Survey and marine biology groups keep asking us for a small tethered underwater vehicle that takes proper still photographs. They run their own experiments with it, so they open it on deck, swap batteries and change settings with hand tools. We'd build about 40 a year. The pilot needs a live view, and the stills camera is a separate thing: 127 x 86 x 58 mm, lens 86 mm in front of the body, 1.15 kg, 1/4-20 tripod thread. It must look anywhere from level to straight down. Aiming it on deck between dives is fine. It needs floodlights that can follow it, and the water is often murky.

Depth is 300 m, IP68, in the sea and in lakes. It should float level within 3 degrees and come up by itself if the power dies. I want 100 N of push ahead, 70 N sideways and 120 N up or down, and it has to correct roll and pitch too. Power is on board: 14.8 V, 1,330 W at most. Our tether is 7.6 mm thick and gets pulled with 350 N. People will lift the whole thing by its handle (320 N) and knock the lights fore and aft (150 N). Packed, it must fit 1,050 x 650 x 500 mm and weigh no more than 35 kg. It must stand on flat ground at every camera angle, with the glass and whatever guards it at least 20 mm clear, and nobody should be able to set it down on the glass by mistake. Anyone on deck must be able to cut all the thrusters by hand.

We're a small plate-and-lathe shop with two people on assembly and no mould tooling, so plan around that. Batteries and the stills camera must come out without disturbing the electronics.

# The design

**What the brief sets**

300 m of water is 30 bar, or 3 MPa. The other loads are 320 N on the handle, 350 N on the tether and 150 N on a lamp. The awkward demand is a camera that looks straight down on a vehicle that packs under 500 mm high.

**Decisions**

1. **Open frame, three dry housings.** One large housing would expose the electronics at every battery change. I use separate tubes for electronics, battery and stills camera. Two 10 mm HDPE uprights, 202 mm apart inside, carry everything. Acetal yokes tie them together over the electronics tube, and HDPE decks stand out at each side. HDPE is slightly lighter than water, so the uprights and decks cost no lift.

2. **Eight thrusters.** The bought unit gives 36 N.
   - Three vertical ones would give 108 N, short of 120 N. Four give 144 N, and correct roll and pitch.
   - Four horizontal ones at 45 degrees give 102 N each way, only 2% over the target ahead. At 35 degrees off the long axis they give 4 x 36 x cos 35 = 118 N ahead and 83 N sideways, about 18% spare on both.
   - A 76 mm propeller needs ideally √(36³ / (2 x 1,025 x 0.00454)) = 71 W. At 3,000 rpm that is 0.23 N m, against the motor's rated 0.35 N m, which leaves a third for losses.

3. **Looking down without tall legs.** The camera housing turns on 12 mm stainless trunnions, 130 mm above the floor. Its hood reaches 170 mm forward, so it would hit the ground when aimed down. Fixed legs 100 mm longer would make the vehicle 552 mm high, which won't pack. The skids therefore drop 100 mm on four slotted aluminium struts.
   - Held up by hand while the skids change, the body could slip and drop 100 mm onto someone's fingers. So the vehicle is first lifted onto a loose stand between the skids, 264 x 230 mm, which holds the legs 112 mm up. Lowered skids reach 106 mm below the legs and hang 6 mm clear, and only their frame, about 3 kg, is moved by hand. The stand is four 10 mm HDPE plates that slot together. Between the legs they rise only 75 mm, under the sweep of the brackets and front cross tube, and within 85 mm of the centre line only 20 mm. The hood's lowest point is 34 + 6 = 40 mm up there, so even a tilted housing stays 20 mm clear of them. A label at each catch must say to use it; the model has none yet.
   - Sprung 6 mm pins snap in when the skids are down. Each carries 320 / 4 = 80 N, or 2.8 MPa in shear. Countersunk lock screws then clamp the struts.
   - A guard lever on each trunnion has 1 mm of play beside the front strut's head. It bars tilting while the skids are up, and bars raising them while the housing is tilted.

4. **Tilt by hand.** A motor would need another sealed drive for a setting made on deck. An M6 screw in a curved slot clamps each side, 60 mm from the axis. If the 6.6 kg housing (estimate) is 30 mm out of balance, it needs 1.9 N m, or 16 N of friction per screw.

5. **Pressure tubes.** All are 6061-T6.
   - The camera barrel is 188 mm outside with a 5.5 mm wall. Even as an endless tube it buckles only at 69,000 / 3.64 x (5.5 / 91.25)³ = 4.2 MPa.
   - Every plug has two radial O-rings, 3 mm cord in a 2.35 mm gap, so about 22% squeeze. Water pressure pushes the plugs in; their screws only retain them.
   - The main dome is glass on a conical seat that stands square to its shell and takes the outward thrust.

6. **Lights far from the lens.** Murky water throws light back from near the lens, so the lamps stand 402 mm off the centre line on 15 mm acetal arms. With 150 N on the arm just above the lamp and no help from the guy cords, the upper bar sees 150 x 122 / (17 x 15² / 6) = 29 MPa, under half of acetal's yield. Each lamp tilts and pans on shoulder screws with disc springs for friction, so aiming turns no thread.

7. **Pilot camera.** It tilts 45 degrees each way in a dry dome. Camera and cradle weigh about 20 g; 10 mm off the axis that is 0.002 N m, against the servo's rated 0.1 N m.

8. **Tether and handle.** The tether's eye lies round an acetal thimble with its groove 11 mm above the rear plate. The pull tips it with 350 x 11 = 3,850 N mm, which 120 N of clamping holds on its 64 mm foot. The handle's two M6 screws go into the yokes at 160 N each.

9. **Power.** 14.8 V at 90 A is 1,330 W. Eight thrusters at 17 A would draw 136 A, so the autopilot limits their sum to 79 A. A full pack gives 16.8 V, where 90 A would be 1,512 W, so the autopilot must also hold the whole to 1,330 W, which is 79 A there. So far the model has only the 90 A limit. One group of four needs 68 A and everything else 14.8 x 11 / 16.8 = 10 A, so that group can still run flat out. A stop switch on the rear plate opens the main power switch.

10. **Floating level.** Foam sits on top and lead low in the skids, which keeps the vehicle upright. Deeper floats under the stern help to carry the battery. Ten 170 g leads ride on the skids' tie rods. Four of them, near the centre of buoyancy, come out for fresh water.

**Making**

- *Plate parts* (uprights, decks, legs, yokes, lamp arms, stand): routed, with round inside corners for the cutter. At 40 sets a year, jigs for the edge holes are enough.
- *Foam*: routed from slab, sealed and lacquered.
- *Housings*: turned from bar or thick tube, or drawn tube bored only at the seal seats; then anodised.
- *Struts, guards, side brackets, tray*: laser-cut.
- *Skid saddles, thruster brackets, hood, camera carrier*: sintered PA12, since their shapes are awkward to mill.
- *Skids and cross tubes*: sawn PVC pressure pipe.
- *Bought*: thrusters, domes, lamp windows, LEDs and drivers, penetrators, connectors, most boards, battery pack, catches, handle.

**Cables**

Thruster, lamp, camera, battery and tether cables enter through the electronics tube's rear cap. Clips hold the longer runs along the uprights. The camera cable has slack for the tilt, and each lamp lead stands in a free loop behind its arm.

**Assembly**

1. Join the uprights with yokes and rear plate; add battery saddles and cable clips.
2. On each side fit the lower deck, lamp arm and upper deck, with their thrusters. Slide in the centre decks.
3. Hang the electronics chassis by its rear cap and wire it. Slide the tube and dome on from the front.
4. Fit thimble, stop switch, tether connector and battery housing.
5. Bolt on the legs with their struts; hang the camera housing between them.
6. Slide in the camera, then fit dome port and hood.
7. Add rear cross tube, skids, floats and handle. Trim in a tank.

For service, the battery slides out aft behind its own lid. The stills camera slides out forward on two rods. The electronics tube slides off forward and leaves the wiring in place.

**Check against the brief**

- Packed size: met, 916 x 585 x 452 mm with the skids up. The stand's plates, a stack of 264 x 118 x 40 mm, go in the 1,050 - 916 = 134 mm left at one end.
- Mass: to be weighed. The estimate is 27 kg without the leads; a sum of all pieces, with leads, cables and deep-water foam, comes nearer 32 kg. The stand adds about 0.6 kg, which leaves about 2 kg.
- Thrust: 118, 83 and 144 N calculated; to be tested. One horizontal pair always runs in reverse, where propellers usually push less. So do all four verticals in one direction, and each must still give 120 / 4 = 30 N there. If the maker's reverse figure is lower, the verticals need a larger unit.
- Roll and pitch: control to be tested.
- 300 m and IP68: to be tested under pressure.
- Floating level and rising unpowered: to be tested. The surplus lift is only about 0.3 kg in the sea and 0.1 kg in lakes, so a foam grade for 300 m must be chosen, and the lift summed with its density, before release.
- Camera aim: met, 0 to 90 degrees with the skids down. A wide lens sees the skids at the picture's edges.
- Camera fit: met. Its corners lie within √(63.5² + 48²) = 80 mm of the axis, in a barrel of 88.5 mm radius, and the lens ends 43 mm behind the inside of the dome's crown.
- Ground clearance: met. With the skids down the hood's lowest point is 230 - √(170² + 97²) = 34 mm up, at 60 degrees of tilt. Level with the skids up it is 33 mm.
- No setting down on the glass: met by the guard levers, and on the stand by its low middle.
- Lights following the camera: to be tested. They dip 71 degrees, and their spread must cover the rest.
- Handle, tether and lamp loads: to be tested; of the sections that carry them, only the lamp arm's is worked out above. The yokes' and the rear plate's must follow before release.
- 14.8 V: met. 1,330 W: missed on a full pack, at 1,512 W, until the autopilot's power limit is added.
- Hand stop: met. The switch on the rear plate cuts the feed of all eight speed controllers.
- Live view for the pilot: to be tested over our tether.
- Tether size: the penetrator is bored 7.8 mm for 7.6 mm cable; the connector's maker must confirm that it fits too.
- Battery and camera access: met with hex keys and a screwdriver; the electronics tube stays shut.
- Shop: no part needs a mould. Assembly by two people is still to be timed.

Weak spots that I accept: all eight thrusters can't give full thrust together. The 15.6 Ah pack lasts about 10 minutes at 1,330 W. With the skids up, the front cross tube is only 2 mm off the floor. Lifting the vehicle on and off its stand takes two people or a hoist.

Three that I don't accept, and that must change before release:

- The autopilot limits only the current, so a full pack can give 1,512 W. It needs the 1,330 W limit too.

- Whoever releases the catches without the stand can still drop the body. They need a lock that only the stand opens, which isn't in the model yet.

- The thin leads from the bus bars to the speed controllers and the interconnect board have no fuses at the bars, so a short could burn one before the 100 A main fuse blows. Each positive lead needs a fuse there; that all nine fit on the crowded tray, and leave some of the 0.1 kg of lift in lakes, must still be checked.

The model below still lacks all three changes. The stand is a loose tool and isn't drawn.

design.py (build123d, millimetres) builds the pieces and their assembly, and ends with product, the parts list, where each made piece names the folder of its shop programs. Part 1 of 4:

FILE: design.py
"""Tethered inspection ROV with eight thrusters, a pilot dome, a tilting imaging housing and two floodlights. The nose points to -y."""
import functools
import math
from collections import defaultdict, namedtuple

from build123d import *


# Threads and stock fasteners
PITCH = {2: 0.4, 2.5: 0.45, 3: 0.5, 4: 0.7, 5: 0.8, 6: 1.0, 8: 1.25, 10: 1.5}
CLEAR = {2: 2.4, 2.5: 2.9, 3: 3.4, 4: 4.5, 5: 5.5, 6: 6.6}
CAP_HEAD = {2: 3.8, 2.5: 4.5, 3: 5.5, 4: 7, 5: 8.5, 6: 10}  # ISO 4762
BUTTON_HEAD = {2.5: 4.7, 3: 5.7, 4: 7.6, 5: 9.5, 6: 10.5}  # ISO 7380
SUNK_HEAD = 2.24  # ISO 10642, times the thread
SUNK = 0.2  # countersunk heads lie this far under the face
NUT = {3: (5.5, 2.4), 4: (7, 3.2, 5), 5: (8, 4.7, 6.2), 6: (10, 5.2, 7)}  # across flats, hexagon, height with the nylon ring
WASHER, NYLON_M6 = {4: (4.3, 9, 0.8), 5: (5.3, 10, 1), 6: (6.4, 18, 1.6)}, (6.4, 12, 1.6)
SHOULDER = {5: (4, 6, 9, 2.5), 6: (5, 9.5, 10, 4.5)}  # shoulder screws: thread, its length, head, its height
DISC = {5: (5.2, 10, 0.5, 0.75), 6: (6.2, 12.5, 0.7, 1)}  # DIN 2093 A disc springs: bore, outside, thickness, free height
KNURLED_NUT = (20, 11.5, 10, 6.5)  # DIN 466 M5: head, height, collar, its height

# Frame
PLATE = 10
INNER = 101  # the uprights' inner faces
OUTER = INNER + PLATE
KEEL, LOWER, UPPER, TOP = 177, 236, 350, 430  # upright's foot, the decks' undersides, upright's top
LOWER_TOP, UPPER_TOP = LOWER + PLATE, UPPER + PLATE
KNEE, KNEE_R, SLOPE, NOSE = 165, 60, 20, 282  # the top falls away from KNEE toward both ends
UPRIGHT_EDGE = 2
UPRIGHT_END = [(NOSE, 346, 4), (226, 346, 20), (195, 322, 20), (195, 276, 20), (226, 254, 20), (NOSE, 254, 10), (NOSE, 196, 12), (190, KEEL, 60)]
UPRIGHT_WINDOWS, WINDOW_Z = [(20, 95), (115, 172)], (262, 336)
DECK_SCREWS = (-240, -110, 0, 110, 240)
DECK_X, DECK_R, DECK_ARC, DECK_LAND, CORNER_R, SWEEP = 270, 896, 13, 5, 41, 20  # the decks' rim, from the middle to the swept ends
DECK_HOLE, MID_HOLE_X, UPPER_GUY, LOWER_GUY = 92, 214, (254, 110), (216, 215)
KNOT_SEAT = (7, 4)  # keeps a guy cord's knot clear of the trim float
STRIP, STRIP_SHORT = 4, 2
STRIP_ARC_SCREWS, STRIP_END_SCREWS = (3.8, 11.9), (16, 100)  # degrees along the side; mm from the upright
CENTRE_DECK = [(62, 200, 6), (80, 272, 8), (INNER - 0.2, 272, 2)]
YOKES, YOKE_T, YOKE_TOP, YOKE_SCREWS, YOKE_BOLT = (-150, -50, 50, 86, 150), 15, 404, (371, 392), 71
YOKE_HOLES = sorted({s * y for y in YOKES for s in (-1, 1)})  # uprights and centre decks serve either side
CRADLES, CAP_CRADLE, CRADLE_T, CRADLE_EAR, CLAMP_GAP = (YOKES[0], YOKES[2]), YOKES[3], 4, 80, 0.5  # two hold the tube, one its rear cap
REAR_PLAN, REAR_Z, REAR_SCREWS, REAR_WINDOW = [(INNER, 116, 6), (INNER, 278, 6), (24, 302, 20)], 215, (135, 262), (66, 175)
THIMBLE_Y, THIMBLE_D, THIMBLE_ROOT, THIMBLE_H, KEEPER_L, KEEPER_W, KEEPER_T = 268, 64, 52, 22, 46, 18, 5
CLIP_D, CLIP_W, CLIP_T, CLIP_BOLT, CLIP_END, THRUSTER_LANES, LAMP_CLIP = 6, 10, 1.2, 11, 16, (285, 303), (105, 318)
TETHER_D, TETHER_X, STOP_X, TETHER_HOLDER_Y = 7.6, 58, -48, 212  # connector and stop switch stand ahead of the thimble, out of the tether's sweep
PEDESTAL, PEDESTAL_AXIS, PEDESTAL_BOLT = (44, 16, 50), 37, 15  # lifts the connector clear of plate and thimble: 17 for the fingers round a 26 locking sleeve

FLOAT_TOP, FLOAT_GAP, FLOAT_END, FLOAT_CORNER = TOP - 2, 0.2, 280, 4
NOTCH = [(69, FLOAT_END, 12), (53, 200, 24)]  # for the pilot dome; the stern is left full, and lifts the battery's end
CENTRE_EDGE, SIDE_EDGE, TUNNEL_R, YOKE_SLOT = 8, 12, 61, (YOKE_T + 2, YOKE_TOP + 0.5)
CABLE_BAY, CABLE_BAY_R, CABLE_BAY_DEPTH = (64, 60), 10, 12  # under the centre float, where the lamp cables turn down behind the last yoke
SIDE_END, SIDE_KNEE = 273, 163
SIDE_TIP_X, SIDE_BAY = 238, [(231, 200, 13), (133, 200, 50), (174, 0, 400)]
CENTRE_SCREW, SIDE_SCREW, SIDE_MID_SCREW = (90, 238), (193, 217), (140, 0)
CENTRE_SEAT, SIDE_SEAT, SIDE_MID_SEAT, FLOAT_CBORE = 389, 389, 419, 12
DIMPLE, DIMPLE_PITCH, DIMPLE_SLOPE, SIDE_DIMPLE_X = 10, 19, 30, 128
GRIP_DISH, GRIP_DEPTH, GRIP_CORNER, GRIP_FLOOR_R, GRIP_EDGE = (80, 68), 13, 18, 8, 4
HANDLE_HOLES, HANDLE_L, HANDLE_W, HANDLE_H, HANDLE_SEAT, POST_D = 100, 126, 24, 24, 8, 16
TRIM_FLOAT, TRIM_H, TRIM_EDGE = [(OUTER + 1, -271, 4), (237, -226, 26), (241, -196, 8), (OUTER + 1, -203, 4)], 33, 3
TRIM_SCREWS, TRIM_SEAT = [(193, -216), (126, -218)], 19
STERN_H = 55  # the rear pair is deeper

# Thrusters: z runs from the outlet toward the tail cone, the foot lies at -y
DUCT_D, DUCT_L, OUTLET_D, THROAT_D, PROP_D, PROP_PITCH = 97, 48, 88, 79, 76, 90
POD_D, TAIL, NOSE_CONE, POD_BASE = 41, 24, 89, 62
FOOT, FOOT_Z, FOOT_W, FOOT_HOLES, LEAD_R = 50, 50, 28, 19, 30  # four M3 on a 19 square
TOE, PUSHER, PAD_T, PAD_BOLT = 35, (138, 240), 3, 62
PUSHER_Z = LOWER_TOP + PAD_T + FOOT
LIFTER, LIFTER_Z, LIFTER_TURN, LIFTER_HOLE = (200, 146), 385, 17, 99
BRACKET_W, BRACKET_WEB, BRACKET_BOLT, BRACKET_HEEL, BRACKET_T, TONGUE = 36, 6, 76, 98, 12, 30  # the thruster's foot lifts out through the tongue's notch
CAGE_D, CAGE_STEM, CAGE_H, CAGE_FLOOR = 54, 34, 54, 5

# Lamps and their arms
LAMP_X, LAMP_Z, ARM_T, ARM_R, ARM_EYE, ARM_BOSS = 402, 291, 15, 48, 38, 51
TILT_PINS, TILT_STACK, PAN_PIN, PAN_STACK, DISCS = (20, 16), 2.6, 12, 1.8, 3  # shoulders' lengths, and the fitted heights of three disc springs: 410 N and 270 N
ARM_LUG = ARM_BOSS - (TILT_PINS[0] - NYLON_M6[2] - WASHER[6][2] - TILT_STACK)
ARM_ROOT, ARM_STAY, ARM_SCREW, ARM_SLOT, ARM_STEP, STAY_L = 244, 251, 265, (258, 322), 255, 118
ARM_SCOOP, SCOOP_R, SCOOP_DROP, GUY_Z, GUY_HOLE = 5, 31.5, 6.5, (270, 317), 3  # the eye's bottom is bevelled, so that the lamp dips further
ARM_TAIL, ARM_TAIL_H, ARM_TAIL_SCREW = (147, 190), 18, 157  # under the upper deck; keeps the arm from swinging
LAMP_HEAD, LAMP_NECK, LAMP_BORE, LAMP_THREAD = 68, 44, 22, 62  # bezel thread M62 x 1
LAMP_BACK, LAMP_SHOULDER, LAMP_SEAT, LAMP_FACE, LAMP_LED, LAMP_CAP = -12, 51, 61, 73, 56, 8
LAMP_FLAT, LAMP_SCREW_R, LED_SCREW_R, LED_SCREWS, LED_D = 21.5, 18, 21, (18, 68, 198, 248), 32
LAMP_HEAD_Z, WINDOW_D = 48, 60
THROAT_Z, THROAT_FLOOR = 30, 5  # the neck is cut away underneath, up to the head, and dips over the eye's bottom bar
LAMP_FLAT_L, LAMP_FLOOR, LAMP_LIP, LAMP_MOUTH, LAMP_RELIEF, FLUTE, FLUTE_Z = 20, 26, 3, 53, (5, 0.3), (20, 12, 3), 35
GIMBAL_D, GIMBAL_BORE, GIMBAL_T, GIMBAL_LUG = 2 * (LAMP_FLAT + PAN_PIN - WASHER[5][2] - PAN_STACK), 52, 10, 11
GIMBAL_SPLIT, GIMBAL_EAR, GIMBAL_BOLT = 130, (37, 4), 34.3  # the halves' joint, its ears' reach and thickness, and their screws
LAMP_TOE, LAMP_PAN, LAMP_TILT = 16, 22.8, (-45, 71.4)  # toed out against backscatter; set parallel, they dip far enough to light the floor under the main dome
KNOB_D, KNOB_L, KNOB_SKIRT, KNOB_LOBES = 26, 15, 2, 6
PLUG_D, HOLDER_W, HOLDER_AXIS, HOLDER_BOLT, HOLDER_FOOT, HOLDER_SLIT, HOLDER_AT = 16, 10, 11, 20, 10, 2, (356, 283)

# Legs and skids. The skids and the rear cross tube are one frame, which is let down on four struts before the main housing is tilted.
# The front cross tube swings with the housing, and so stays behind the dome at every tilt.
LEG_Y, LEG_Z, LEG_BOLTS, LEG_BOLT_Z = 200, (6, 232), (-165, -115, 115, 165), 205
LEG_WINDOWS = [[(-184, 150), (-184, 190), (-76, 170)], [(-160, 66), (-146, 140), (-100, 118)], [(18, 44), (18, 182), (74, 182), (74, 44)], [(104, 104), (104, 182), (176, 182), (176, 104)]]
PIPE_D, PIPE_WALL, SKID_X, SKID_L, SKID_CAP = 32, 2.4, 156, 520, 7
SKID_DRAINS, SADDLE_Y, SADDLE_W, SADDLE_BOLT, SADDLE_FLANGE, SADDLE_TOP, SADDLE_BOSS = (-225, -165, -60, 0, 60, 165, 225), 115, 28, (17, 47), 10.5, 38, 41
SADDLE_TIE, SADDLE_NUT = 18, 4  # the bolt that holds a saddle's foot to its strut
SKID_DROP, STRUT_T, STRUT_W, STRUT_FOOT, STRUT_LOCK, STRUT_GUIDE, LOCK_TURNS, INSERT_D = 100, 6, 32, (62, 58), 48, 88, 4, 10
STRUT_HEAD_Z, STRUT_NOTCH = (168, 182), 13  # where a strut widens into its head; the notch for a leg's bolt
CATCH_Y, CATCH_Z, CATCH_HOLE = 26, 195, 7  # in each strut's head, toward the middle; the pin rides on the leg and snaps into it when the skids are down
CATCH_PIN, CATCH_TRAVEL, CATCH_THREAD, CATCH_HEX, CATCH_KNOB = 6, 7, 5.7, (13, 5), (25, 18)  # short index plunger, M10
CROSS_Y, CROSS_Z, CROSS_CAP, CROSS_NECK, CROSS_PLAY, CROSS_LEAD_IN, PLUG_L = 138, 18, 3, 14, 0.3, 4, 18  # the rear tube
WEIGHT, WEIGHT_AT, WEIGHT_EDGE = (40, 52, 12), (-179, 121), 2
# The leads ride on the skids' tie rods, where lock nuts set them at any station. Those in the noses level the vehicle and stay. The sea leads lie under the centre of buoyancy,
# and come out for fresh water without changing the trim: it floats level within 2 degrees in either, about 0.3 and 0.1 kg light. The rod draws out forward once the front saddle's screw is out.
BALLAST_D, BALLAST_L, NOSE_LEADS, SEA_LEADS, SEA_LEAD_Y = 26.6, 28.5, 3, 2, -12

# Seals
SPIGOT, SPIGOT_SCREW, GROOVES, GROOVE_W, GROOVE_DEPTH, CORD = 24, 4.5, (9, 15.5), 4, 2.35, 3
MOUTH_L, MOUTH_CONE, MOUTH_RELIEF = 6.6, 2.6, 0.9  # a tube's mouth is wider, so that the O-rings pass its screw holes untouched
RING_STRETCH = 0.02  # the plugs' O-rings are bought this much smaller than their grooves, and hug them
GASKET_FREE, GASKET = 1.2, 1  # flat gaskets as sold, and the gap that squeezes them
FACE_CORD, FACE_GROOVE_W, FACE_GROOVE_DEPTH = 2, 2.8, 1.5
GLAND_HEX, GLAND_L, GLAND_THREAD = 14, 18, 8  # M10 x 1.5 penetrators
JACKET_SEAT, CORE_BORE = 14, 4.5  # the tether's jacket ends in its penetrator's head
PRY, PRY_R, PRY_LAND = (12, 2.5), 4, 1  # slots for a screwdriver under each plug's shoulder

# Electronics housing, 4-inch class
PILOT_Z, TUBE_D, TUBE_BORE, TUBE_Y = 331, 114, 102, (-224, 74)  # its length
FLANGE_RIM, FLANGE_BORE, FLANGE_PCD, FLANGE_SEAL = 6, 82, 108, 89
DOME_D, DOME_WALL, DOME_FLANGE, RING_T, RING_NOTCH, RING_NOTCH_W, RING_BORE = 90, 4, 98, 8, 3, 6.6, 91
REAR_CAP_T, PORTS_OUTER, PORTS_INNER = 11, 37, 19  # room for a slotted 14 socket on each fitting
PROBE, PROBE_R = (14, 6, 3), 45
ROD_THREAD, ROD_R, BULKHEAD_D, BULKHEAD_T, SPACER_D, SPACER_WALL, SPACER_SHORT, TRAY_L = 7.5, 45.5, 100, 6, 6, 1, 39, 195
TRAY_W, TRAY_T, TRAY_TAB, TRAY_TAB_X = 87, 4, 20, 26
RAIL_Y, RAIL_L, RAIL_LIP, RAIL_Z, RAIL_SCREW_X, RAIL_SCREWS = -91, 90, 35, (-18, 6), 39, (-22, 0, 22)
HEAT_PAD, HEAT_PAD_FREE = 1.2, 1.5  # fitted and as sold: 50 W reach the water over about 18 K
RAIL_R = TUBE_BORE / 2 - HEAT_PAD
TRAY_REAR = TUBE_Y[1] - SPIGOT - SPACER_SHORT - BULKHEAD_T
TRAY_FRONT = TRAY_REAR - TRAY_L
COMPUTER_Y, COMPUTER_HOLES, PCB_T, STANDOFF, HAT_STANDOFF = -152, (49, 58), 1.6, 6, 12
BOARD, BOARD_R, BOARD_Y, BOARD_HOLES = (56, 84), 3, -48, (49, 77)
SOCKET_DEPTH = {"screw": 5.5, "XH": 9.2, "VH": 14.9}  # from the mouth to the pins
SOCKETS = {"port lamp": (1, 25, "VH"), "supply": (1, 8, "screw"), "tether interface": (1, -6, "XH"), "servo": (1, -16, "XH"), "autopilot": (1, -28.5, "XH"),  # the board's edge, and how far along it
           "starboard lamp": (-1, 25, "VH"), "regulator": (-1, 9, "XH"), "main camera": (-1, -3, "XH"), "Ethernet switch": (-1, -14, "XH"), "leak probe": (-1, -26, "XH")}
MODEM_Y, MODEM_HOLES, HUB_W, HUB_STANDOFF = -163, (36, 38), 45, 15
SWITCH_Y, SWITCH_BODY, SWITCH_HOLES, SWITCH_TAB, REGULATOR, REGULATOR_AT = -7, (44, 22), 66, 2, (26, 26, 9), (-26.5, -34)
SENSE_SOCKET, SENSE_OUT = (24, 19, 7, 8, 4), (18, -9)  # the autopilot's battery input, and where the switch's sense lead leaves it
ESC, ESC_X, ESC_ROWS, ESC_PLUG, ESC_PLUG_AT = (30, 17, 6), 28, (-58, -80, -102, -124), (15, 8, 9.5), -4.5
BUS, BUS_X, BUS_Y, BUS_FEED, BUS_TAP = (10, 110, 8), 7.5, -74, -25, -41
BUS_BASE, BUS_RIB, BUS_BASE_SCREW = 8, (4, 25), 44  # the rib stands between the poles, above their screws
LUG_T, LUG_REACH, LUG_H = 0.8, 6.5, 12
TILT_Y, PILOT_TILT, CAMERA_W, CHEEK, MOUNT_SCREW, MOUNT_BASE = -236, 45, 19, 3, 15, 4
SERVO_X, SERVO_DEPTH, SERVO_CASE, SERVO_AXIS, SERVO_EARS, SERVO_EAR_T, SPLINE_D = 23.6, 14, (22.8, 12.2), 6.1, (8.6, -19.2), 2.5, 4.8

# Battery housing, 3-inch class
BATTERY_D, BATTERY_BORE, BATTERY_Y, BATTERY_CAP, BATTERY_FLOOR, BATTERY_HOLLOW, PACK = 89, 77, (108, 288), 6, 2, 58, (74, 131)
BATTERY_CLAMPS, CLAMP_T, CLAMP_H, CLAMP_BOLT, BATTERY_PORTS = (140, 245), 20, 50, 53, [(-12, 14), (12, 14)]
BATTERY_Z, BATTERY_PAD, BATTERY_PLUG, PLUG_NOSE, PLUG_LEAD = REAR_Z - CLAMP_H, (20, 42), (38, 14), 8, 2
LID_RECESS, LID_HOLLOW, KEY_R, KEY_L, KEY_THREAD, KEY_WAY, PULL_LOOP = 14, 8, 32.5, 135, 7, 4.6, (46, 15, 7)

# Main housing: z runs forward from the trunnions
PIVOT_Y, PIVOT_Z, MAIN_TILT = -60, 130, 90
BARREL_D, BARREL_BORE, BARREL_Z = 188, 177, (-87, 107)  # its length
PORT_RIM, PORT_BORE, PORT_SEAL, BACK_HOLLOW, BEZEL_T, BEZEL_PCD, BEZEL_BORE = 13, 140, 157, 158, 6, 168, 150
MAIN_DOME_R, MAIN_DOME_H, MAIN_DOME_WALL, MAIN_DOME_FLANGE = 87.5, 42, 6, 158
DOME_SEAT = 62  # the seat's cone stands square to the shell and takes its outward thrust
HOOD_D, HOOD_Z, LONG_PETAL, SHORT_PETAL = 194, (96, 126), (74, 170), (52, 141)
BACK_RIM, BACK_FLOOR, BACK_PORTS = 8, 6, [(-55, 0), (55, 0)]
CARRIER_W, CARRIER_ROD, CARRIER_ROD_L, CARRIER_THREAD, CARRIER_BEAM, CARRIER_HEEL = 80, (32, -52), 130, 7.5, 14, -68
CAMERA_BODY, CAMERA_Z, CAMERA_BASE, SHELF_T = (127, 86, 58), -2, 38, 8
BAND_T, BAND_W, BAND_EAR, BAND_BOLT, BAND_SCREWS = 5, 24, 8, 106.5, 15
CHEEK_T, CHEEK_W, CHEEK_KNEE, CHEEK_HUB, LOCK_R = 5, 26, 18, 24, 60
GUARD_W, GUARD_REACH, GUARD_PLAY = 32, 56, 1  # the lever that locks tilt and skid drop against each other
STRUT_HEAD_W, STRUT_TOP = 2 * (SADDLE_Y + PIVOT_Y - GUARD_W / 2 - GUARD_PLAY), PIVOT_Z - GUARD_W / 2 - GUARD_PLAY + SKID_DROP
PAD_X = OUTER - CHEEK_T
TRUNNION_D, TRUNNION_FLATS, TRUNNION_FLAT_H, BUSH_D, BUSH_FLANGE = 12, 16, 3.5, 14, 20

UP = (Align.CENTER, Align.CENTER, Align.MIN)
DOWN = (Align.CENTER, Align.CENTER, Align.MAX)
X, Y, Z = Vector(1, 0, 0), Vector(0, 1, 0), Vector(0, 0, 1)


def sin(degrees):
    return math.sin(math.radians(degrees))


def cos(degrees):
    return math.cos(math.radians(degrees))


def tan(degrees):
    return math.tan(math.radians(degrees))


def polar(r, degrees, z=0):
    return Vector(r * cos(degrees), r * sin(degrees), z)


def at(point, way=Z, x_way=None):
    """A place whose z axis points along way."""
    return Plane(Vector(point), x_dir=x_way, z_dir=Vector(way)).location


def corners(w, h, z=0, centre=(0, 0)):
    return [Vector(centre[0] + i * w / 2, centre[1] + k * h / 2, z) for i in (-1, 1) for k in (-1, 1)]


def mirrored(half, across="x"):
    """Corners (u, v, radius) followed by their mirror images in reverse."""
    flip = (lambda u, v, *r: (-u, v, *r)) if across == "x" else (lambda u, v, *r: (u, -v, *r))
    return [*half, *(flip(*c) for c in reversed(half) if flip(*c) != c)]


def outline(points, plane=Plane.XY):
    """A closed sketch through corners (u, v) or (u, v, radius)."""
    with BuildSketch(plane) as sketch:
        with BuildLine():
            Polyline(*[p[:2] for p in points], close=True)
        make_face()
        for u, v, *radius in points:
            if radius and radius[0]:
                fillet(sketch.vertices().sort_by_distance((u, v, 0))[0], radius[0])
    return sketch.sketch


def turn(profile):
    """Revolves corners (r, z) about the z axis."""
    revolve(outline(profile, Plane.XZ), Axis.Z)


Bore = namedtuple("Bore", "kind at way d depth blind")
hole_table = []  # the holes of the pieces built so far, each with the way out of its mouth


def spots_of(spots):
    return [s if isinstance(s, Location) else Pos(s) for s in spots]


def point(place, x, y, z):
    return (place * Pos(x, y, z)).position


def axis(place, way=Z):
    return point(place, *way) - place.position


def cut_holes(kind, spots, d, depth, profile, blind=False):
    hole_table.extend(Bore(kind, s.position, axis(s), d, depth, blind) for s in spots_of(spots))
    section = Face(Wire.make_polygon([(r, 0, z) for r, z in ((0, profile[0][1]), *profile, (0, profile[-1][1]))]))
    with Locations(*spots_of(spots)):
        add(Solid.revolve(section, 360, Axis.Z), mode=Mode.SUBTRACT)


def drill(spots, d, depth):
    cut_holes("drill", spots, d, depth, [(d / 2, 0), (d / 2, -depth)])


def tap(spots, d, depth, blind=True):
    """Metric coarse; a blind one is drilled two pitches deeper."""
    core = (d - PITCH[d]) / 2
    cut_holes("tap", spots, d, depth, [(d / 2, 0), (d / 2, -depth), *[(core, -depth), (core, -depth - 2 * PITCH[d])] * blind], blind)


def countersink(spots, d, depth):
    """Clearance hole and 90 degree seat for ISO 10642."""
    mouth, r = SUNK_HEAD * d / 2 + SUNK, CLEAR[d] / 2
    cut_holes("countersink", spots, d, depth, [(mouth + 0.1, 0.1), (r, r - mouth), (r, -depth)])


def face_groove(z, ring_bore, way=1):
    """Groove for a face O-ring, in a face at z that looks along way."""
    middle = (ring_bore + FACE_CORD) / 2
    revolve(outline([(middle + i * FACE_GROOVE_W / 2, z - way * k * FACE_GROOVE_DEPTH) for i, k in ((-1, 0), (1, 0), (1, 1), (-1, 1))], Plane.XZ), Axis.Z, mode=Mode.SUBTRACT)


def seat(bore):
    """A tube's bored seal seat."""
    return bore + 1


def groove_root(bore):
    return seat(bore) - 2 * GROOVE_DEPTH


def spigot(bore):
    """Corners of a plug with two O-ring grooves, from its shoulder at z = 0 down to its lead-in."""
    r, root = seat(bore) / 2 - 0.05, groove_root(bore) / 2
    grooves = [p for g in GROOVES for p in ((r, -g), (root, -g), (root, -g - GROOVE_W), (r, -g - GROOVE_W))]
    return [(r + MOUTH_RELIEF, 0), (r + MOUTH_RELIEF, -MOUTH_L), (r, -MOUTH_RELIEF - MOUTH_L), *grooves, (r, 1.5 - SPIGOT), (r - 0.7, -SPIGOT)]


def round_about(d, z, angles):
    return [at(polar(d / 2, a, z), polar(1, a)) for a in angles]


def pry_root(bore):
    return seat(bore) / 2 + MOUTH_RELIEF + PRY_LAND


def pry_slots(bore, angles):
    """In the shoulder of a plug."""
    with BuildSketch() as slots:
        with Locations(*[Pos(polar(pry_root(bore) + PRY[0] / 2, a)) * Rot(0, 0, a) for a in angles]):
            RectangleRounded(PRY[0], PRY[0], PRY_R)
    extrude(slots.sketch, PRY[1], mode=Mode.SUBTRACT)


def pressure_tube(d, bore, length, angles):
    """A tube from z = 0 with a seal seat, a lead-in and retaining screws at each end."""
    r, deep = seat(bore) / 2, SPIGOT + 1
    end = [(d / 2, 0.5), (d / 2 - 0.5, 0), (r + MOUTH_RELIEF + 0.4, 0), (r + MOUTH_RELIEF, 0.8), (r + MOUTH_RELIEF, MOUTH_L), (r, MOUTH_L + MOUTH_CONE), (r, deep), (bore / 2, deep + 1)]
    turn([*end, *((u, length - v) for u, v in reversed(end))])
    countersink([s for z in (SPIGOT_SCREW, length - SPIGOT_SCREW) for s in round_about(d, z, angles)], 3, (d - bore) / 2 + 1)


# ---------------------------------------------------------------- frame
def make_upright():
    """x along the vehicle, y up; the face z = 0 looks inboard."""
    half = [(KNEE, TOP, KNEE_R), (NOSE, TOP - (NOSE - KNEE) * tan(SLOPE), 14), *UPRIGHT_END]
    with BuildPart() as upright:
        extrude(outline(mirrored(half)), PLATE, dir=Z)
        fillet(upright.edges().filter_by(Plane.XY), UPRIGHT_EDGE)
        with BuildSketch():
            for y0, y1 in UPRIGHT_WINDOWS:
                with Locations(*[(s * (y0 + y1) / 2, sum(WINDOW_Z) / 2) for s in (-1, 1)]):
                    RectangleRounded(y1 - y0, WINDOW_Z[1] - WINDOW_Z[0], 14)
        extrude(amount=PLATE, mode=Mode.SUBTRACT)
        countersink([at((y, UPPER + PLATE / 2, 0), -Z) for y in DECK_SCREWS], 5, PLATE)
        countersink([(y, z, PLATE) for y in YOKE_HOLES for z in YOKE_SCREWS], 5, PLATE)
        countersink([(s * y, REAR_Z + PLATE / 2, PLATE) for y in REAR_SCREWS for s in (-1, 1)], 5, PLATE)
        drill([*((y, LOWER + PLATE / 2, PLATE) for y in DECK_SCREWS), *((y, LEG_BOLT_Z, PLATE) for y in LEG_BOLTS)], CLEAR[5], PLATE)
        tap([*((0, z + k * CLIP_BOLT, PLATE) for z, k in zip(THRUSTER_LANES, (-1, 1))), *((s * LAMP_CLIP[0], LAMP_CLIP[1] + CLIP_BOLT, PLATE) for s in (-1, 1))], 4, PLATE, blind=False)
    return upright.part


def make_cable_clip():
    """Bought P-clip on z = 0: the cable runs along y, the screw stands at +x."""
    r = CLIP_D / 2 + CLIP_T
    with BuildPart() as clip:
        with BuildSketch(Plane.XZ):
            Rectangle(CLIP_END, 2 * CLIP_T, align=Align.MIN)
            with Locations((0, r)):
                Circle(r)
                Circle(CLIP_D / 2, mode=Mode.SUBTRACT)
        extrude(amount=CLIP_W / 2, both=True)
        fillet(clip.edges().filter_by(Axis.Z).group_by(Axis.X)[-1], 4)
        drill([(CLIP_BOLT, 0, 2 * CLIP_T)], 4.4, 2 * CLIP_T)
    return clip.part


def rim(out=0, short=0):
    """The rear half of a deck's rim, out beyond it: the side's end, the corner's start, middle and end, and the end at the upright."""
    side = Vector(DECK_X - DECK_R, 0) + polar(DECK_R, DECK_ARC)
    start = side + polar(DECK_LAND, DECK_ARC + 90)
    centre, last = start - polar(CORNER_R, DECK_ARC), 90 - SWEEP
    finish = centre + polar(CORNER_R, last)
    tip = finish + polar((finish.X - OUTER) / cos(SWEEP) - short, last + 90)
    return [side + polar(out, DECK_ARC), *(centre + polar(CORNER_R + out, a) for a in (DECK_ARC, (DECK_ARC + last) / 2, last)), tip + polar(out, last)]


def rim_face(out=0, short=0):
    """All that lies inside the rim."""
    rear = rim(out, short)
    front = [Vector(p.X, -p.Y) for p in rear]
    with BuildSketch() as face:
        with BuildLine():
            ThreePointArc(front[0], (DECK_X + out, 0), rear[0])
            for side, start, middle, finish, tip in (front, rear):
                Line(side, start)
                ThreePointArc(start, middle, finish)
                Line(finish, tip)
            if out:
                Polyline(front[-1], Vector(rim(0, short)[-1].X, -rim(0, short)[-1].Y), rim(0, short)[-1], rear[-1])
            else:
                Line(front[-1], rear[-1])
        make_face()
    return face.sketch


def strip_screws(out):
    spots = [(Vector(DECK_X - DECK_R, 0) + polar(DECK_R + out, a), polar(1, a)) for a in STRIP_ARC_SCREWS]
    spots += [(rim(out, d)[-1], polar(1, 90 - SWEEP)) for d in STRIP_END_SCREWS]
    return [at((p.X, s * p.Y, PLATE / 2), (n.X, s * n.Y, 0)) for p, n in spots for s in (-1, 1)]


def lifter_place(end):
    """A vertical thruster of the right side; end: -1 front, 1 rear. Its foot faces amidships."""
    away = Vector(-sin(LIFTER_TURN), end * cos(LIFTER_TURN))
    return at((LIFTER[0], end * LIFTER[1], LIFTER_Z), Z, away.cross(Z))


def pusher_place(end):
    """A horizontal thruster of the right side, standing on its foot."""
    way = Vector(-sin(TOE), end * cos(TOE))
    return at((PUSHER[0], end * PUSHER[1], PUSHER_Z), way, Z.cross(way))


def foot_holes(y):
    return [at((c.X, y, c.Y - FOOT_Z), -Y) for c in corners(FOOT_HOLES, FOOT_HOLES)]


def plan(p, z):
    return (p.X, p.Y, z)


def deck():
    """What both decks share: rim, middle hole, and the threads in their edges."""
    extrude(rim_face(), PLATE, dir=Z)
    drill([(MID_HOLE_X, 0, PLATE)], DECK_HOLE, PLATE)
    drill([(ARM_SCREW, 0, PLATE)], CLEAR[4], PLATE)
    tap([at((OUTER, y, PLATE / 2), -X) for y in DECK_SCREWS], 5, 17)
    tap(strip_screws(0), 4, 14)


def make_upper_deck():
    with BuildPart() as plate:
        deck()
        for end in (-1, 1):
            place = lifter_place(end)
            drill([plan(place.position, PLATE)], LIFTER_HOLE, PLATE)
            with BuildSketch(Plane(Pos(0, 0, -LIFTER_Z) * place)):
                with Locations((0, -FOOT)):
                    RectangleRounded(TONGUE + 0.4, 2 * BRACKET_WEB + 0.4, 3.2)  # clocks the thruster's bracket
            extrude(amount=PLATE, mode=Mode.SUBTRACT)
            countersink([plan(point(place, 0, -BRACKET_BOLT, 0), PLATE)], 5, PLATE)
        countersink([(ARM_TAIL_SCREW, 0, PLATE)], 5, PLATE)
        drill([(*p, PLATE) for p in mirrored([UPPER_GUY], "y")], GUY_HOLE, PLATE)
        tap([(*p, PLATE) for p in mirrored([SIDE_SCREW, SIDE_MID_SCREW], "y")], 5, PLATE, blind=False)
    return plate.part


def make_lower_deck():
    with BuildPart() as plate:
        deck()
        for end in (-1, 1):
            place = pusher_place(end)
            drill([(LIFTER[0], end * LIFTER[1], PLATE)], DECK_HOLE, PLATE)
            countersink([at(plan((place * h).position, 0), -Z) for h in foot_holes(0)], 3, PLATE)
            countersink([at(plan(point(place, 0, 0, PAD_BOLT - FOOT_Z), 0), -Z)], 5, PLATE)
        tap([(*p, PLATE) for p in mirrored(TRIM_SCREWS, "y")], 5, PLATE, blind=False)
        drill([(*p, PLATE) for p in mirrored([LOWER_GUY], "y")], GUY_HOLE, PLATE)
        d, deep = KNOT_SEAT
        cut_holes("drill", [at((*p, 0), -Z) for p in mirrored([LOWER_GUY], "y")], d, deep, [(d / 2, 0), (d / 2, -deep), (GUY_HOLE / 2, -deep - (d - GUY_HOLE) / 2 / tan(59))], blind=True)
    return plate.part


def make_rub_strip():
    with BuildPart() as strip:
        extrude(rim_face(STRIP, STRIP_SHORT), PLATE, dir=Z)
        extrude(rim_face(0, STRIP_SHORT), PLATE, dir=Z, mode=Mode.SUBTRACT)
        countersink(strip_screws(STRIP), 4, STRIP + 1)
    return strip.part


def make_centre_deck():
    with BuildPart() as plate:
        extrude(outline(mirrored(CENTRE_DECK, "y")), PLATE, dir=Z)
        drill([(YOKE_BOLT, y, PLATE) for y in YOKE_HOLES], CLEAR[5], PLATE)
        tap([(*p, PLATE) for p in mirrored([CENTRE_SCREW], "y")], 5, PLATE, blind=False)
    return plate.part


def make_yoke():
    """Ties the uprights together over the electronics tube, whose axis is z"""
    foot, top = UPPER_TOP - PILOT_Z, YOKE_TOP - PILOT_Z
    with BuildPart() as yoke:
        with BuildSketch():
            with Locations((0, (foot + top) / 2)):
                RectangleRounded(2 * INNER, top - foot, 2)
            Circle(TUBE_D / 2, mode=Mode.SUBTRACT)
        extrude(amount=YOKE_T / 2, both=True)
        tap([at((s * INNER, z - PILOT_Z, 0), s * X) for s in (-1, 1) for z in YOKE_SCREWS], 5, 17)
        tap([at((s * YOKE_BOLT, foot, 0), -Y) for s in (-1, 1)], 5, 17)
        tap([at((0, top, 0), Y)], 6, top - TUBE_D / 2 + 1, blind=False)
    return yoke.part


def make_cradle():
    """Draws the electronics tube or its rear cap up against a yoke"""
    r, ear = TUBE_D / 2, UPPER - PILOT_Z - CLAMP_GAP
    with BuildPart() as cradle:
        with BuildSketch():
            Circle(r + CRADLE_T)
            Rectangle(2 * CRADLE_EAR, 2 * r + 20, align=(Align.CENTER, Align.MIN), mode=Mode.SUBTRACT)
            add(outline(mirrored([(r + CRADLE_T, 0), (r + CRADLE_T, ear - CRADLE_T, 4.5), (CRADLE_EAR, ear - CRADLE_T, 1), (CRADLE_EAR, ear, 1)])))
            Circle(r, mode=Mode.SUBTRACT)
            Rectangle(2 * r, 2 * ear, align=(Align.CENTER, Align.MIN), mode=Mode.SUBTRACT)
        extrude(amount=YOKE_T / 2, both=True)
        drill([at((s * YOKE_BOLT, ear, 0), Y) for s in (-1, 1)], CLEAR[5], CRADLE_T + 1)
    return cradle.part


def make_rear_plate():
    """Carries the battery housing below, and above the tether's thimble and connector and the stop switch"""
    with BuildPart() as plate:
        with BuildSketch():
            add(outline(mirrored(REAR_PLAN)))
            with Locations(*mirrored([REAR_WINDOW])):
                SlotOverall(46, 40, rotation=90, mode=Mode.SUBTRACT)
        extrude(amount=PLATE)
        tap([at((s * INNER, y, PLATE / 2), s * X) for s in (-1, 1) for y in REAR_SCREWS], 5, 17)
        drill([(s * CLAMP_BOLT, y, PLATE) for s in (-1, 1) for y in BATTERY_CLAMPS], CLEAR[5], PLATE)
        countersink([at((0, THIMBLE_Y, 0), -Z)], 6, PLATE)
        tap([(0, THIMBLE_Y - KEEPER_L, PLATE)], 5, PLATE, blind=False)
        drill([(STOP_X - HOLDER_BOLT, TETHER_HOLDER_Y, PLATE)], CLEAR[4], PLATE)
        drill([(TETHER_X + s * PEDESTAL_BOLT, TETHER_HOLDER_Y, PLATE) for s in (-1, 1)], CLEAR[5], PLATE)
    return plate.part


def make_tether_pedestal():
    """Stands on z = 0; the outboard bolt draws the slit shut on the connector, which lies along y"""
    w, thick, high = PEDESTAL
    with BuildPart() as pedestal:
        with BuildSketch():
            RectangleRounded(w, thick, 3)
        extrude(amount=high)
        drill([at((0, thick / 2, PEDESTAL_AXIS), Y)], PLUG_D, thick)
        with Locations((0, 0, PEDESTAL_AXIS)):
            Box(w, thick, HOLDER_SLIT, align=(Align.MIN, Align.CENTER, Align.CENTER), mode=Mode.SUBTRACT)
        drill([(s * PEDESTAL_BOLT, 0, high) for s in (-1, 1)], CLEAR[5], high)
    return pedestal.part


def make_thimble():
    r, root = THIMBLE_D / 2, THIMBLE_ROOT / 2
    with BuildPart() as thimble:  # takes the eye of the tether's pulling grip; tapped M6
        turn([(3, 0), (r - 0.5, 0), (r, 0.5), (r, 6), (root, 6), (root, 16), (r, 16), (r, THIMBLE_H - 0.5), (r - 0.5, THIMBLE_H), (3, THIMBLE_H)])
    return thimble.part


def make_thimble_keeper():
    """Bridges from the thimble's bolt down to the plate, so that the eye is locked in"""
    top = THIMBLE_H + KEEPER_T
    with BuildPart() as keeper:
        with BuildSketch(Plane.XY.offset(THIMBLE_H)):
            SlotCenterPoint((0, -KEEPER_L / 2), (0, 0), KEEPER_W)
        extrude(amount=KEEPER_T)
        with Locations((0, -KEEPER_L)):
            Cylinder(KEEPER_W / 2, THIMBLE_H, align=UP)
        drill([(0, 0, top)], CLEAR[6], KEEPER_T)
        drill([(0, -KEEPER_L, top)], CLEAR[5], top)
    return keeper.part


def make_handle_post():
    h = FLOAT_TOP - YOKE_TOP
    with BuildPart() as post:
        turn([(CLEAR[6] / 2, 0), (POST_D / 2 - 0.5, 0), (POST_D / 2, 0.5), (POST_D / 2, h - 0.5), (POST_D / 2 - 0.5, h), (CLEAR[6] / 2, h)])
    return post.part


def make_handle():
    """Bought bow handle, M6 at 100."""
    with BuildPart() as handle:
        with BuildSketch(Plane.YZ):
            with BuildLine():
                ThreePointArc((-HANDLE_L / 2, 3), (0, HANDLE_H), (HANDLE_L / 2, 3))
                Polyline((HANDLE_L / 2, 3), (HANDLE_L / 2, 0), (38, 0), (36, 6))
                ThreePointArc((36, 6), (0, HANDLE_H - 8), (-36, 6))
                Polyline((-36, 6), (-38, 0), (-HANDLE_L / 2, 0), (-HANDLE_L / 2, 3))
            make_face()
        extrude(amount=HANDLE_W / 2, both=True)
        fillet([e for e in handle.edges().filter_by(GeomType.CIRCLE)], 2.5)
        spots = [(0, s * HANDLE_HOLES / 2, HANDLE_H) for s in (-1, 1)]
        drill(spots, CLEAR[6], HANDLE_H)
        drill(spots, 11, HANDLE_H - HANDLE_SEAT)
    return handle.part


# ---------------------------------------------------------------- floats
def fall_away(knee, plane):
    """Cuts the slope that runs from knee toward the plane's +x."""
    run = 200
    extrude(outline([(knee - 30, FLOAT_TOP), (knee, FLOAT_TOP, KNEE_R), (knee + run, FLOAT_TOP - run * tan(SLOPE)), (knee + run, TOP + 10), (knee - 30, TOP + 10)], plane), 300, both=True, mode=Mode.SUBTRACT)


def dimples(spots):
    """Diamond pits in the top."""
    depth = DIMPLE / 2 * tan(DIMPLE_SLOPE)
    pit = Solid.make_loft([Vertex(0, 0, -depth), Wire.make_rect(2 * DIMPLE, 2 * DIMPLE, Plane.XY.offset(depth).rotated((0, 0, 45)))], ruled=True)
    with Locations(*[(x, y, FLOAT_TOP) for x, y in spots]):
        add(pit, mode=Mode.SUBTRACT)


def float_screws(spots, seat_z):
    drill([(*p, FLOAT_TOP) for p in spots], CLEAR[5], FLOAT_TOP - UPPER_TOP)
    drill([(*p, FLOAT_TOP) for p in spots], FLOAT_CBORE, FLOAT_TOP - seat_z)


def round_corners(plan_corners):
    """Rounds the corners that a float's plan leaves sharp, beside the uprights."""
    extrude(outline([(x, y, *(radius or [FLOAT_CORNER])) for x, y, *radius in plan_corners], Plane.XY.offset(UPPER_TOP)), TOP - UPPER_TOP, dir=Z, mode=Mode.INTERSECT)


def upper_edges(part, walls):
    """Where these upright walls meet the top."""
    tops = {e for f in part.faces() if f.normal_at().Z > 0.5 for e in f.edges()}
    return [e for f in walls for e in f.edges() if e in tops]


DIMPLE_GRID = [((i + 0.5) * DIMPLE_PITCH, (k + 0.5) * DIMPLE_PITCH) for i in range(-5, 5) for k in range(-8, 8)]
CENTRE_DIMPLES = [(x, y) for x, y in DIMPLE_GRID if not (abs(x) < 55 and abs(y) < 55 or abs(x) < 20 and abs(y) < 75 or abs(x) < 40 and 75 < y < 115)]
SIDE_DIMPLES = [(SIDE_DIMPLE_X, (k + 0.5) * DIMPLE_PITCH) for k in range(-7, 7) if k not in (-1, 0)]
CENTRE_PLAN = mirrored([*((x, -y, r) for x, y, r in reversed(NOTCH)), (INNER - FLOAT_GAP, -FLOAT_END), (INNER - FLOAT_GAP, FLOAT_END)])
SIDE_PLAN = mirrored([(OUTER + FLOAT_GAP, SIDE_END), (SIDE_TIP_X, SIDE_END - (SIDE_TIP_X - OUTER - FLOAT_GAP) * tan(SWEEP), 13), *SIDE_BAY], "y")


@functools.cache
def centre_float_body():
    """The outer shape, before pits, holes and hollows."""
    with BuildPart() as body:
        extrude(outline(CENTRE_PLAN, Plane.XY.offset(UPPER_TOP)), FLOAT_TOP - UPPER_TOP, dir=Z)
        for end in (-1, 1):
            fall_away(KNEE, Plane((0, 0, 0), end * Y, end * X))
        walls = [f for f in body.faces() if abs(f.normal_at().Z) < 0.01 and abs(f.center().X) < INNER - 1]
        fillet(upper_edges(body.part, walls), CENTRE_EDGE)
        round_corners(CENTRE_PLAN)
        with BuildSketch(Plane.XY.offset(FLOAT_TOP)):
            RectangleRounded(*GRIP_DISH, GRIP_CORNER)
        extrude(amount=-GRIP_DEPTH, mode=Mode.SUBTRACT)
        for z, radius in ((FLOAT_TOP - GRIP_DEPTH, GRIP_FLOOR_R), (FLOAT_TOP, GRIP_EDGE)):
            fillet([e for e in body.edges().filter_by_position(Axis.Z, z - 0.1, z + 0.1) if math.hypot(e.center().X, e.center().Y) < GRIP_DISH[0]], radius)
    return body.part


def make_centre_float():
    with BuildPart() as block:
        add(centre_float_body())
        with Locations(at((0, YOKES[-1], PILOT_Z), -Y)):
            Cylinder(TUNNEL_R, 2 * NOSE, align=UP, mode=Mode.SUBTRACT)
        with Locations(*[(0, y, YOKE_SLOT[1]) for y in YOKES]):
            Box(2 * OUTER, YOKE_SLOT[0], YOKE_TOP - UPPER, align=DOWN, mode=Mode.SUBTRACT)
        with BuildSketch(Plane.XY.offset(UPPER_TOP)), Locations((0, YOKES[-1])):
            RectangleRounded(*CABLE_BAY, CABLE_BAY_R)
        extrude(amount=CABLE_BAY_DEPTH, mode=Mode.SUBTRACT)
        drill([(0, s * HANDLE_HOLES / 2, FLOAT_TOP) for s in (-1, 1)], POST_D + 0.5, FLOAT_TOP - YOKE_TOP + 1)
        float_screws(mirrored(mirrored([CENTRE_SCREW]), "y"), CENTRE_SEAT)
        dimples(CENTRE_DIMPLES)
    return block.part


@functools.cache
def side_float_body():
    with BuildPart() as body:
        extrude(outline(SIDE_PLAN, Plane.XY.offset(UPPER_TOP)), FLOAT_TOP - UPPER_TOP, dir=Z)
        for end in (-1, 1):
            down = Vector(sin(SWEEP), end * cos(SWEEP))
            fall_away(0, Plane((OUTER, end * SIDE_KNEE, 0), down, down.cross(Z)))
        walls = [f for f in body.faces() if abs(f.normal_at().Z) < 0.01 and f.center().X > OUTER + 1]
        fillet(upper_edges(body.part, walls), SIDE_EDGE)
        round_corners(SIDE_PLAN)
    return body.part


def make_side_float():
    with BuildPart() as block:
        add(side_float_body())
        float_screws(mirrored([SIDE_SCREW], "y"), SIDE_SEAT)
        float_screws([SIDE_MID_SCREW], SIDE_MID_SEAT)
        dimples(SIDE_DIMPLES)
    return block.part


def trim_float(high, hand):
    """Hangs from z = 0 under the lower deck's front; hand: 1 right, -1 left. Turned round, it hangs at the other side's rear."""
    with BuildPart() as block:
        extrude(outline([(hand * x, y, r) for x, y, r in TRIM_FLOAT[::hand]]), high, dir=-Z)
        fillet(block.edges().group_by(Axis.Z)[0], TRIM_EDGE)
        spots = [at((hand * x, y, -high), -Z) for x, y in TRIM_SCREWS]
        drill(spots, CLEAR[5], high)
        drill(spots, FLOAT_CBORE, high - TRIM_SEAT)
    return block.part


def make_trim_float_right():
    return trim_float(TRIM_H, 1)


def make_trim_float_left():
    return trim_float(TRIM_H, -1)


def make_stern_float_right():
    return trim_float(STERN_H, -1)


def make_stern_float_left():
    return trim_float(STERN_H, 1)

# ---------------------------------------------------------------- thrusters (bought) and their mounts
def make_thruster_housing():
    r = POD_D / 2
    with BuildPart() as housing:
        with BuildSketch(Plane.XZ):
            with BuildLine():
                ThreePointArc((OUTLET_D / 2, 0), (DUCT_D / 2 - 1.7, -DUCT_L / 2), (DUCT_D / 2, 2 - DUCT_L))
                ThreePointArc((DUCT_D / 2, 2 - DUCT_L), (DUCT_D / 2 - 2, -DUCT_L), (DUCT_D / 2 - 4, 1 - DUCT_L))
                ThreePointArc((DUCT_D / 2 - 4, 1 - DUCT_L), (THROAT_D / 2 + 1.3, 9 - DUCT_L), (THROAT_D / 2, 18 - DUCT_L))
                Polyline((THROAT_D / 2, 18 - DUCT_L), (THROAT_D / 2, -14), (OUTLET_D / 2 - 2.5, 0), (OUTLET_D / 2, 0))
            make_face()
            with BuildLine():  # tail cone
                ThreePointArc((r, -10), (r - 5, 9), (2, TAIL))
                Polyline((2, TAIL), (0, TAIL), (0, -10), (r, -10))
            make_face()
            with BuildLine():  # motor base and nose cone
                ThreePointArc((r, -POD_BASE), (r - 5, -POD_BASE - 15), (3, -NOSE_CONE))
                Polyline((3, -NOSE_CONE), (0, -NOSE_CONE), (0, -DUCT_L), (r, -DUCT_L), (r, -POD_BASE))
            make_face()
        revolve(axis=Axis.Z)
        for angle in range(45, 360, 90):
            extrude(outline([(10, -9), (41.5, -9), (42.5, -0.5), (10, -0.5)], Plane((0, 0, 0), polar(1, angle), polar(1, angle - 90))), 1.5, both=True)
        for angle in (30, 150):
            extrude(outline([(15, -58), (46, -50), (46, -45), (15, -49)], Plane((0, 0, 0), polar(1, angle), polar(1, angle - 90))), 1.5, both=True)
        with Locations((0, -FOOT + 5, -FOOT_Z)):
            Box(FOOT_W, 10, FOOT_W)
        with Locations((0, -LEAD_R, -DUCT_L - 1)):
            Box(10, 26, 13, align=DOWN)  # pylon; the cable leaves its back
        drill(foot_holes(-FOOT), 3, 8.5)
    return housing.part


def make_thruster_stator():
    with BuildPart() as stator:  # potted winding on two polymer bushes
        turn([(3, -DUCT_L), (15, -DUCT_L), (15, -23), (3, -23)])
    return stator.part


def make_thruster_rotor():
    with BuildPart() as rotor:  # magnet bell and shaft
        turn([(0, -47), (2.96, -47), (2.96, -22.8), (15.5, -22.8), (15.5, -47), (18.5, -47), (18.5, -19), (0, -19)])
    return rotor.part


def propeller(hand):
    """Three blades on a hub that caps the magnet bell."""
    sections = []
    for r, chord in ((18.7, 14), (22, 23), (28, 29), (33, 26), (PROP_D / 2 - 1, 15)):
        rise = hand * math.degrees(math.atan(PROP_PITCH / (2 * math.pi * r)))
        sections.append(Wire(Edge.make_ellipse(chord / 2, 1.1, Plane((r, 0, -25), (0, cos(rise), sin(rise)), X))))
    blade = Solid.make_loft(sections)
    with BuildPart() as screw:
        turn([(18.5, -42), (POD_D / 2, -42), (POD_D / 2, -11), (0, -11), (0, -19), (18.5, -19)])
        with PolarLocations(0, 3):
            add(blade)
    return screw.part


def make_propeller_right():
    return propeller(1)


def make_propeller_left():
    return propeller(-1)


def make_thruster_pad():
    with BuildPart() as pad:
        extrude(outline(mirrored([(17, -16, 7), (17, 16, 20), (8, PAD_BOLT + 9, 7)])), PAD_T, dir=Z)
        drill(corners(FOOT_HOLES, FOOT_HOLES, PAD_T), CLEAR[3], PAD_T)
        drill([(0, PAD_BOLT, PAD_T)], CLEAR[5], PAD_T)
    return pad.part


def make_thruster_bracket():
    """In the frame of its vertical thruster"""
    under, back, low = UPPER - LIFTER_Z, -FOOT - BRACKET_WEB, -FOOT_Z - FOOT_W / 2 - 1
    knee = under - BRACKET_T
    with BuildPart() as bracket:
        extrude(outline([(-FOOT, under), (-BRACKET_HEEL, under, 1), (-BRACKET_HEEL, knee, 6), (-BRACKET_BOLT + 9, knee, 4), (back, low), (-FOOT, low)], Plane.YZ), BRACKET_W / 2, both=True)
        with BuildSketch(Plane.XY.offset(under)):
            with Locations((0, -FOOT - BRACKET_WEB / 2)):
                SlotOverall(TONGUE, BRACKET_WEB)
        extrude(amount=PLATE - 1)
        drill(foot_holes(-BRACKET_HEEL), CAP_HEAD[3] + 1, BRACKET_HEEL + back)  # for the screws and their driver
        drill(foot_holes(back), CLEAR[3], BRACKET_WEB)
        drill([(0, -BRACKET_BOLT, under)], CLEAR[5], BRACKET_T)
    return bracket.part


def make_beacon_cage():
    """Takes an acoustic positioning beacon."""
    r, stem = CAGE_D / 2, CAGE_STEM / 2
    with BuildPart() as cage:
        turn([(CLEAR[5] / 2, 0), (stem, 0), (stem, 12, 6), (r, 24, 10), (r, CAGE_H, 1), (r - 3, CAGE_H, 1), (r - 3, 25, 8), (stem - 3, 13), (stem - 3, CAGE_FLOOR), (CLEAR[5] / 2, CAGE_FLOOR)])
        for angle in range(0, 360, 60):
            with BuildSketch(Plane(polar(stem - 2, angle, 37), Z, polar(1, angle))):
                SlotOverall(23, 15)
            extrude(amount=r, mode=Mode.SUBTRACT)
        drill(round_about(CAGE_STEM + 2, CAGE_FLOOR + 3.5, (30, 150, 270)), 5, 6)
    return cage.part


# ---------------------------------------------------------------- legs and skids
def swung(radius, angle):
    """(y, z) at that radius below the trunnions, angle degrees toward the nose."""
    return (PIVOT_Y - radius * sin(angle), PIVOT_Z - radius * cos(angle))


def make_leg():
    """x along the vehicle, y up."""
    flare = outline(mirrored([(CROSS_NECK / 2 + CROSS_LEAD_IN, LEG_Z[0] - 1), (CROSS_NECK / 2, CROSS_Z - CROSS_LEAD_IN)]))
    with BuildPart() as leg:
        extrude(outline(mirrored([(LEG_Y, LEG_Z[0], 46), (LEG_Y, LEG_Z[1], 10)])), PLATE, dir=Z)
        for window in LEG_WINDOWS:
            extrude(outline([(*c, 5) for c in window]), PLATE, dir=Z, mode=Mode.SUBTRACT)
        with BuildSketch():  # the slot whose ends stop the housing's tilt
            SlotArc(Edge.make_three_point_arc(*[swung(LOCK_R, -MAIN_TILT * k / 2) for k in range(3)]), 6.4)
            with Locations(*mirrored([(CROSS_Y, 0)])):  # flared notches that sit down on the stop studs and the rear cross tube's necks
                SlotOverall(2 * CROSS_Z + CROSS_NECK, CROSS_NECK + 2 * CROSS_PLAY, rotation=90)
                add(flare)
        extrude(amount=PLATE, mode=Mode.SUBTRACT)
        drill([(PIVOT_Y, PIVOT_Z, PLATE)], BUSH_D, PLATE)
        drill([(*p, PLATE) for p in (WEIGHT_AT, *((y, LEG_BOLT_Z) for y in LEG_BOLTS))], CLEAR[5], PLATE)
        drill([(*p, PLATE) for p in mirrored([(SADDLE_Y, STRUT_GUIDE)])], CLEAR[6], PLATE)
        drill([(*p, PLATE) for p in mirrored([(SADDLE_Y, STRUT_LOCK)])], INSERT_D, PLATE)
        drill([(*p, PLATE) for p in mirrored([(SADDLE_Y - CATCH_Y, CATCH_Z - SKID_DROP)])], CATCH_HOLE, PLATE)
    return leg.part


def make_skid_strut():
    """y up, z = 0 on the leg. The slot runs on a guide screw; the lock screw's head drops into a seat at either end of the travel.
    Its head carries the catch, and stands in the tilt guard's way until the skids are down"""
    (foot, high), end = STRUT_FOOT, STRUT_GUIDE + SKID_DROP - (CLEAR[6] - 6) / 2
    with BuildPart() as strut:
        with BuildSketch():
            add(outline(mirrored([(foot / 2, LEG_Z[0], 6), (foot / 2, high, 10), (STRUT_W / 2, high + (foot - STRUT_W) / 2, 10),
                                  (STRUT_W / 2, STRUT_HEAD_Z[0], 10), (STRUT_HEAD_W / 2, STRUT_HEAD_Z[1], 6), (STRUT_HEAD_W / 2, STRUT_TOP, 2)])))
            SlotCenterPoint((0, (STRUT_LOCK + end) / 2), (0, end), CLEAR[6], mode=Mode.SUBTRACT)
            SlotCenterPoint((0, STRUT_TOP), (0, LEG_BOLT_Z), STRUT_NOTCH, mode=Mode.SUBTRACT)
        extrude(amount=STRUT_T)
        tap([(*p, STRUT_T) for p in mirrored([(CATCH_Y, CATCH_Z)])], 10, STRUT_T, blind=False)
        countersink([(0, STRUT_LOCK + drop, STRUT_T) for drop in (0, SKID_DROP)], 6, STRUT_T)
        countersink([at((0, SADDLE_TIE, 0), -Z)], 5, STRUT_T)
        tap([(*p, STRUT_T) for p in mirrored([SADDLE_BOLT])], 4, STRUT_T, blind=False)
        drill([(*p, STRUT_T) for p in mirrored([(CROSS_Y - SADDLE_Y, CROSS_Z)])], CLEAR[5], STRUT_T)  # a strut serves either end
    return strut.part


def make_catch_body():
    """Bought index plunger; its hexagon seats on z = 0"""
    with BuildPart() as body:
        turn([(0, -CATCH_THREAD), (4.4, -CATCH_THREAD), (5, 0.6 - CATCH_THREAD), (5, 0), (0, 0)])
        hexagon(CATCH_HEX[0], 0, CATCH_HEX[1])
        drill([(0, 0, CATCH_HEX[1])], CATCH_PIN + 0.08, CATCH_HEX[1] + CATCH_THREAD)
    return body.part


def make_catch_pin():
    """The plunger's sprung pin with its knob, run out"""
    r, tip, (knob, high), low = CATCH_PIN / 2, -CATCH_THREAD - CATCH_TRAVEL, CATCH_KNOB, CATCH_HEX[1]
    with BuildPart() as pin:
        turn([(0, tip), (r - 0.8, tip), (r, tip + 0.8), (r, low), (0.3 * knob, low), (0.3 * knob, low + high / 2, 3), (knob / 2, low + 0.7 * high, 1.5), (knob / 2, low + high, 3), (0, low + high)])
    return pin.part


def make_stop_stud():
    """Stands on a front strut at z = 0; the leg sits on it when the skids are up"""
    r, high = CROSS_NECK / 2, PLATE - CROSS_PLAY
    with BuildPart() as stud:
        turn([(0, 0), (r - 0.3, 0), (r, 0.3), (r, high - 0.3), (r - 0.3, high), (0, high)])
        countersink([(0, 0, high)], 5, high)
    return stud.part


def make_lock_insert():
    r = INSERT_D / 2 + 0.04  # knurled; its flange takes the screw's pull
    with BuildPart() as insert:
        turn([(3, 0.5 - PLATE), (r - 0.4, 0.5 - PLATE), (r, 1.5 - PLATE), (r, 0), (r + 3, 0), (r + 3, 1), (3, 1)])
    return insert.part


def make_trim_weight():
    with BuildPart() as weight:
        with BuildSketch():
            RectangleRounded(*WEIGHT[:2], 4)
        extrude(amount=WEIGHT[2])
        fillet(weight.edges().group_by(Axis.Z)[-1], WEIGHT_EDGE)
        countersink([(0, 0, WEIGHT[2])], 5, WEIGHT[2])
    return weight.part


def make_skid_saddle():
    """x = 0 lies on the strut, z = 0 on the floor; the ring is open below, where the skid stands."""
    axis, r, (ear, high) = SKID_X - OUTER - PLATE - STRUT_T, PIPE_D / 2, SADDLE_BOLT
    with BuildPart() as saddle:
        with BuildSketch(Plane.YZ):
            add(outline(mirrored([(SADDLE_W / 2 - 1, 24), (ear + 7, high - 8, 6), (ear + 7, high + 7, 5)])))
            with Locations((0, STRUT_LOCK + 8)):
                SlotCenterToCenter(16, 16, rotation=90, mode=Mode.SUBTRACT)  # lets the lock screw out
        extrude(amount=SADDLE_FLANGE)
        extrude(outline([(0, 10), (axis - r + 2, 2, 3), (axis + r + 4, 2, 10), (axis + r + 4, SADDLE_TOP, 14), (0, SADDLE_TOP)], Plane.XZ), SADDLE_W / 2, both=True)
        with Locations((axis, 0, SADDLE_BOSS)):
            Cylinder(5.5, SADDLE_BOSS - SADDLE_TOP + 1, align=DOWN)
        with Locations(at((axis, 0, r), Y)):
            Cylinder(r + 0.15, 60, mode=Mode.SUBTRACT)
        with Locations((axis, 0, 0)):
            Box(20, 60, 12, mode=Mode.SUBTRACT)
        drill([at((SADDLE_FLANGE, s * ear, high), X) for s in (-1, 1)], CLEAR[4], SADDLE_FLANGE)
        drill([at((0, 0, SADDLE_TIE), -X)], CLEAR[5], axis - r - 2)
        with Locations((SADDLE_NUT, 0, 0)):
            Box(NUT[5][2] + 0.4, NUT[5][0] + 0.4, SADDLE_TIE + 5, align=(Align.MIN, Align.CENTER, Align.MIN), mode=Mode.SUBTRACT)  # traps the nut
        drill([(axis, 0, SADDLE_BOSS)], 3.3, 12)  # its screw's tip keys the skid
    return saddle.part


def pipe(length):
    Cylinder(PIPE_D / 2, length)
    Cylinder(PIPE_D / 2 - PIPE_WALL, length, mode=Mode.SUBTRACT)


def make_skid():
    """y is up."""
    with BuildPart() as skid:
        pipe(SKID_L)
        drill([s for z in SKID_DRAINS for s in round_about(PIPE_D, z, (45, 225))], 4.5, 6)
        drill([s for z in (-SADDLE_Y, SADDLE_Y) for s in round_about(PIPE_D, z, (90,))], 4.6, 6)
    return skid.part


CROSS_END, FRONT_CROSS_END = OUTER - CROSS_PLAY - CROSS_CAP, PAD_X - CROSS_CAP


def make_front_cross_tube():
    with BuildPart() as tube:
        pipe(2 * FRONT_CROSS_END)
        drill(round_about(PIPE_D, 0, (90, 270)), 4.5, 6)  # floods and drains it
    return tube.part


def make_rear_cross_tube():
    with BuildPart() as tube:
        pipe(2 * CROSS_END)
        drill(round_about(PIPE_D, 0, (90, 270)), 4.5, 6)
    return tube.part


def pipe_plug(cap, edge, *neck, bore=CLEAR[5]):
    """Its shoulder is z = 0."""
    r, inside = PIPE_D / 2, PIPE_D / 2 - PIPE_WALL - 0.2
    turn([(bore / 2, -PLUG_L), (inside - 1, -PLUG_L), (inside, 1 - PLUG_L), (inside, 0), (r, 0), (r, cap - edge), (r - edge, cap), *neck, (bore / 2, neck[-1][1] if neck else cap)])
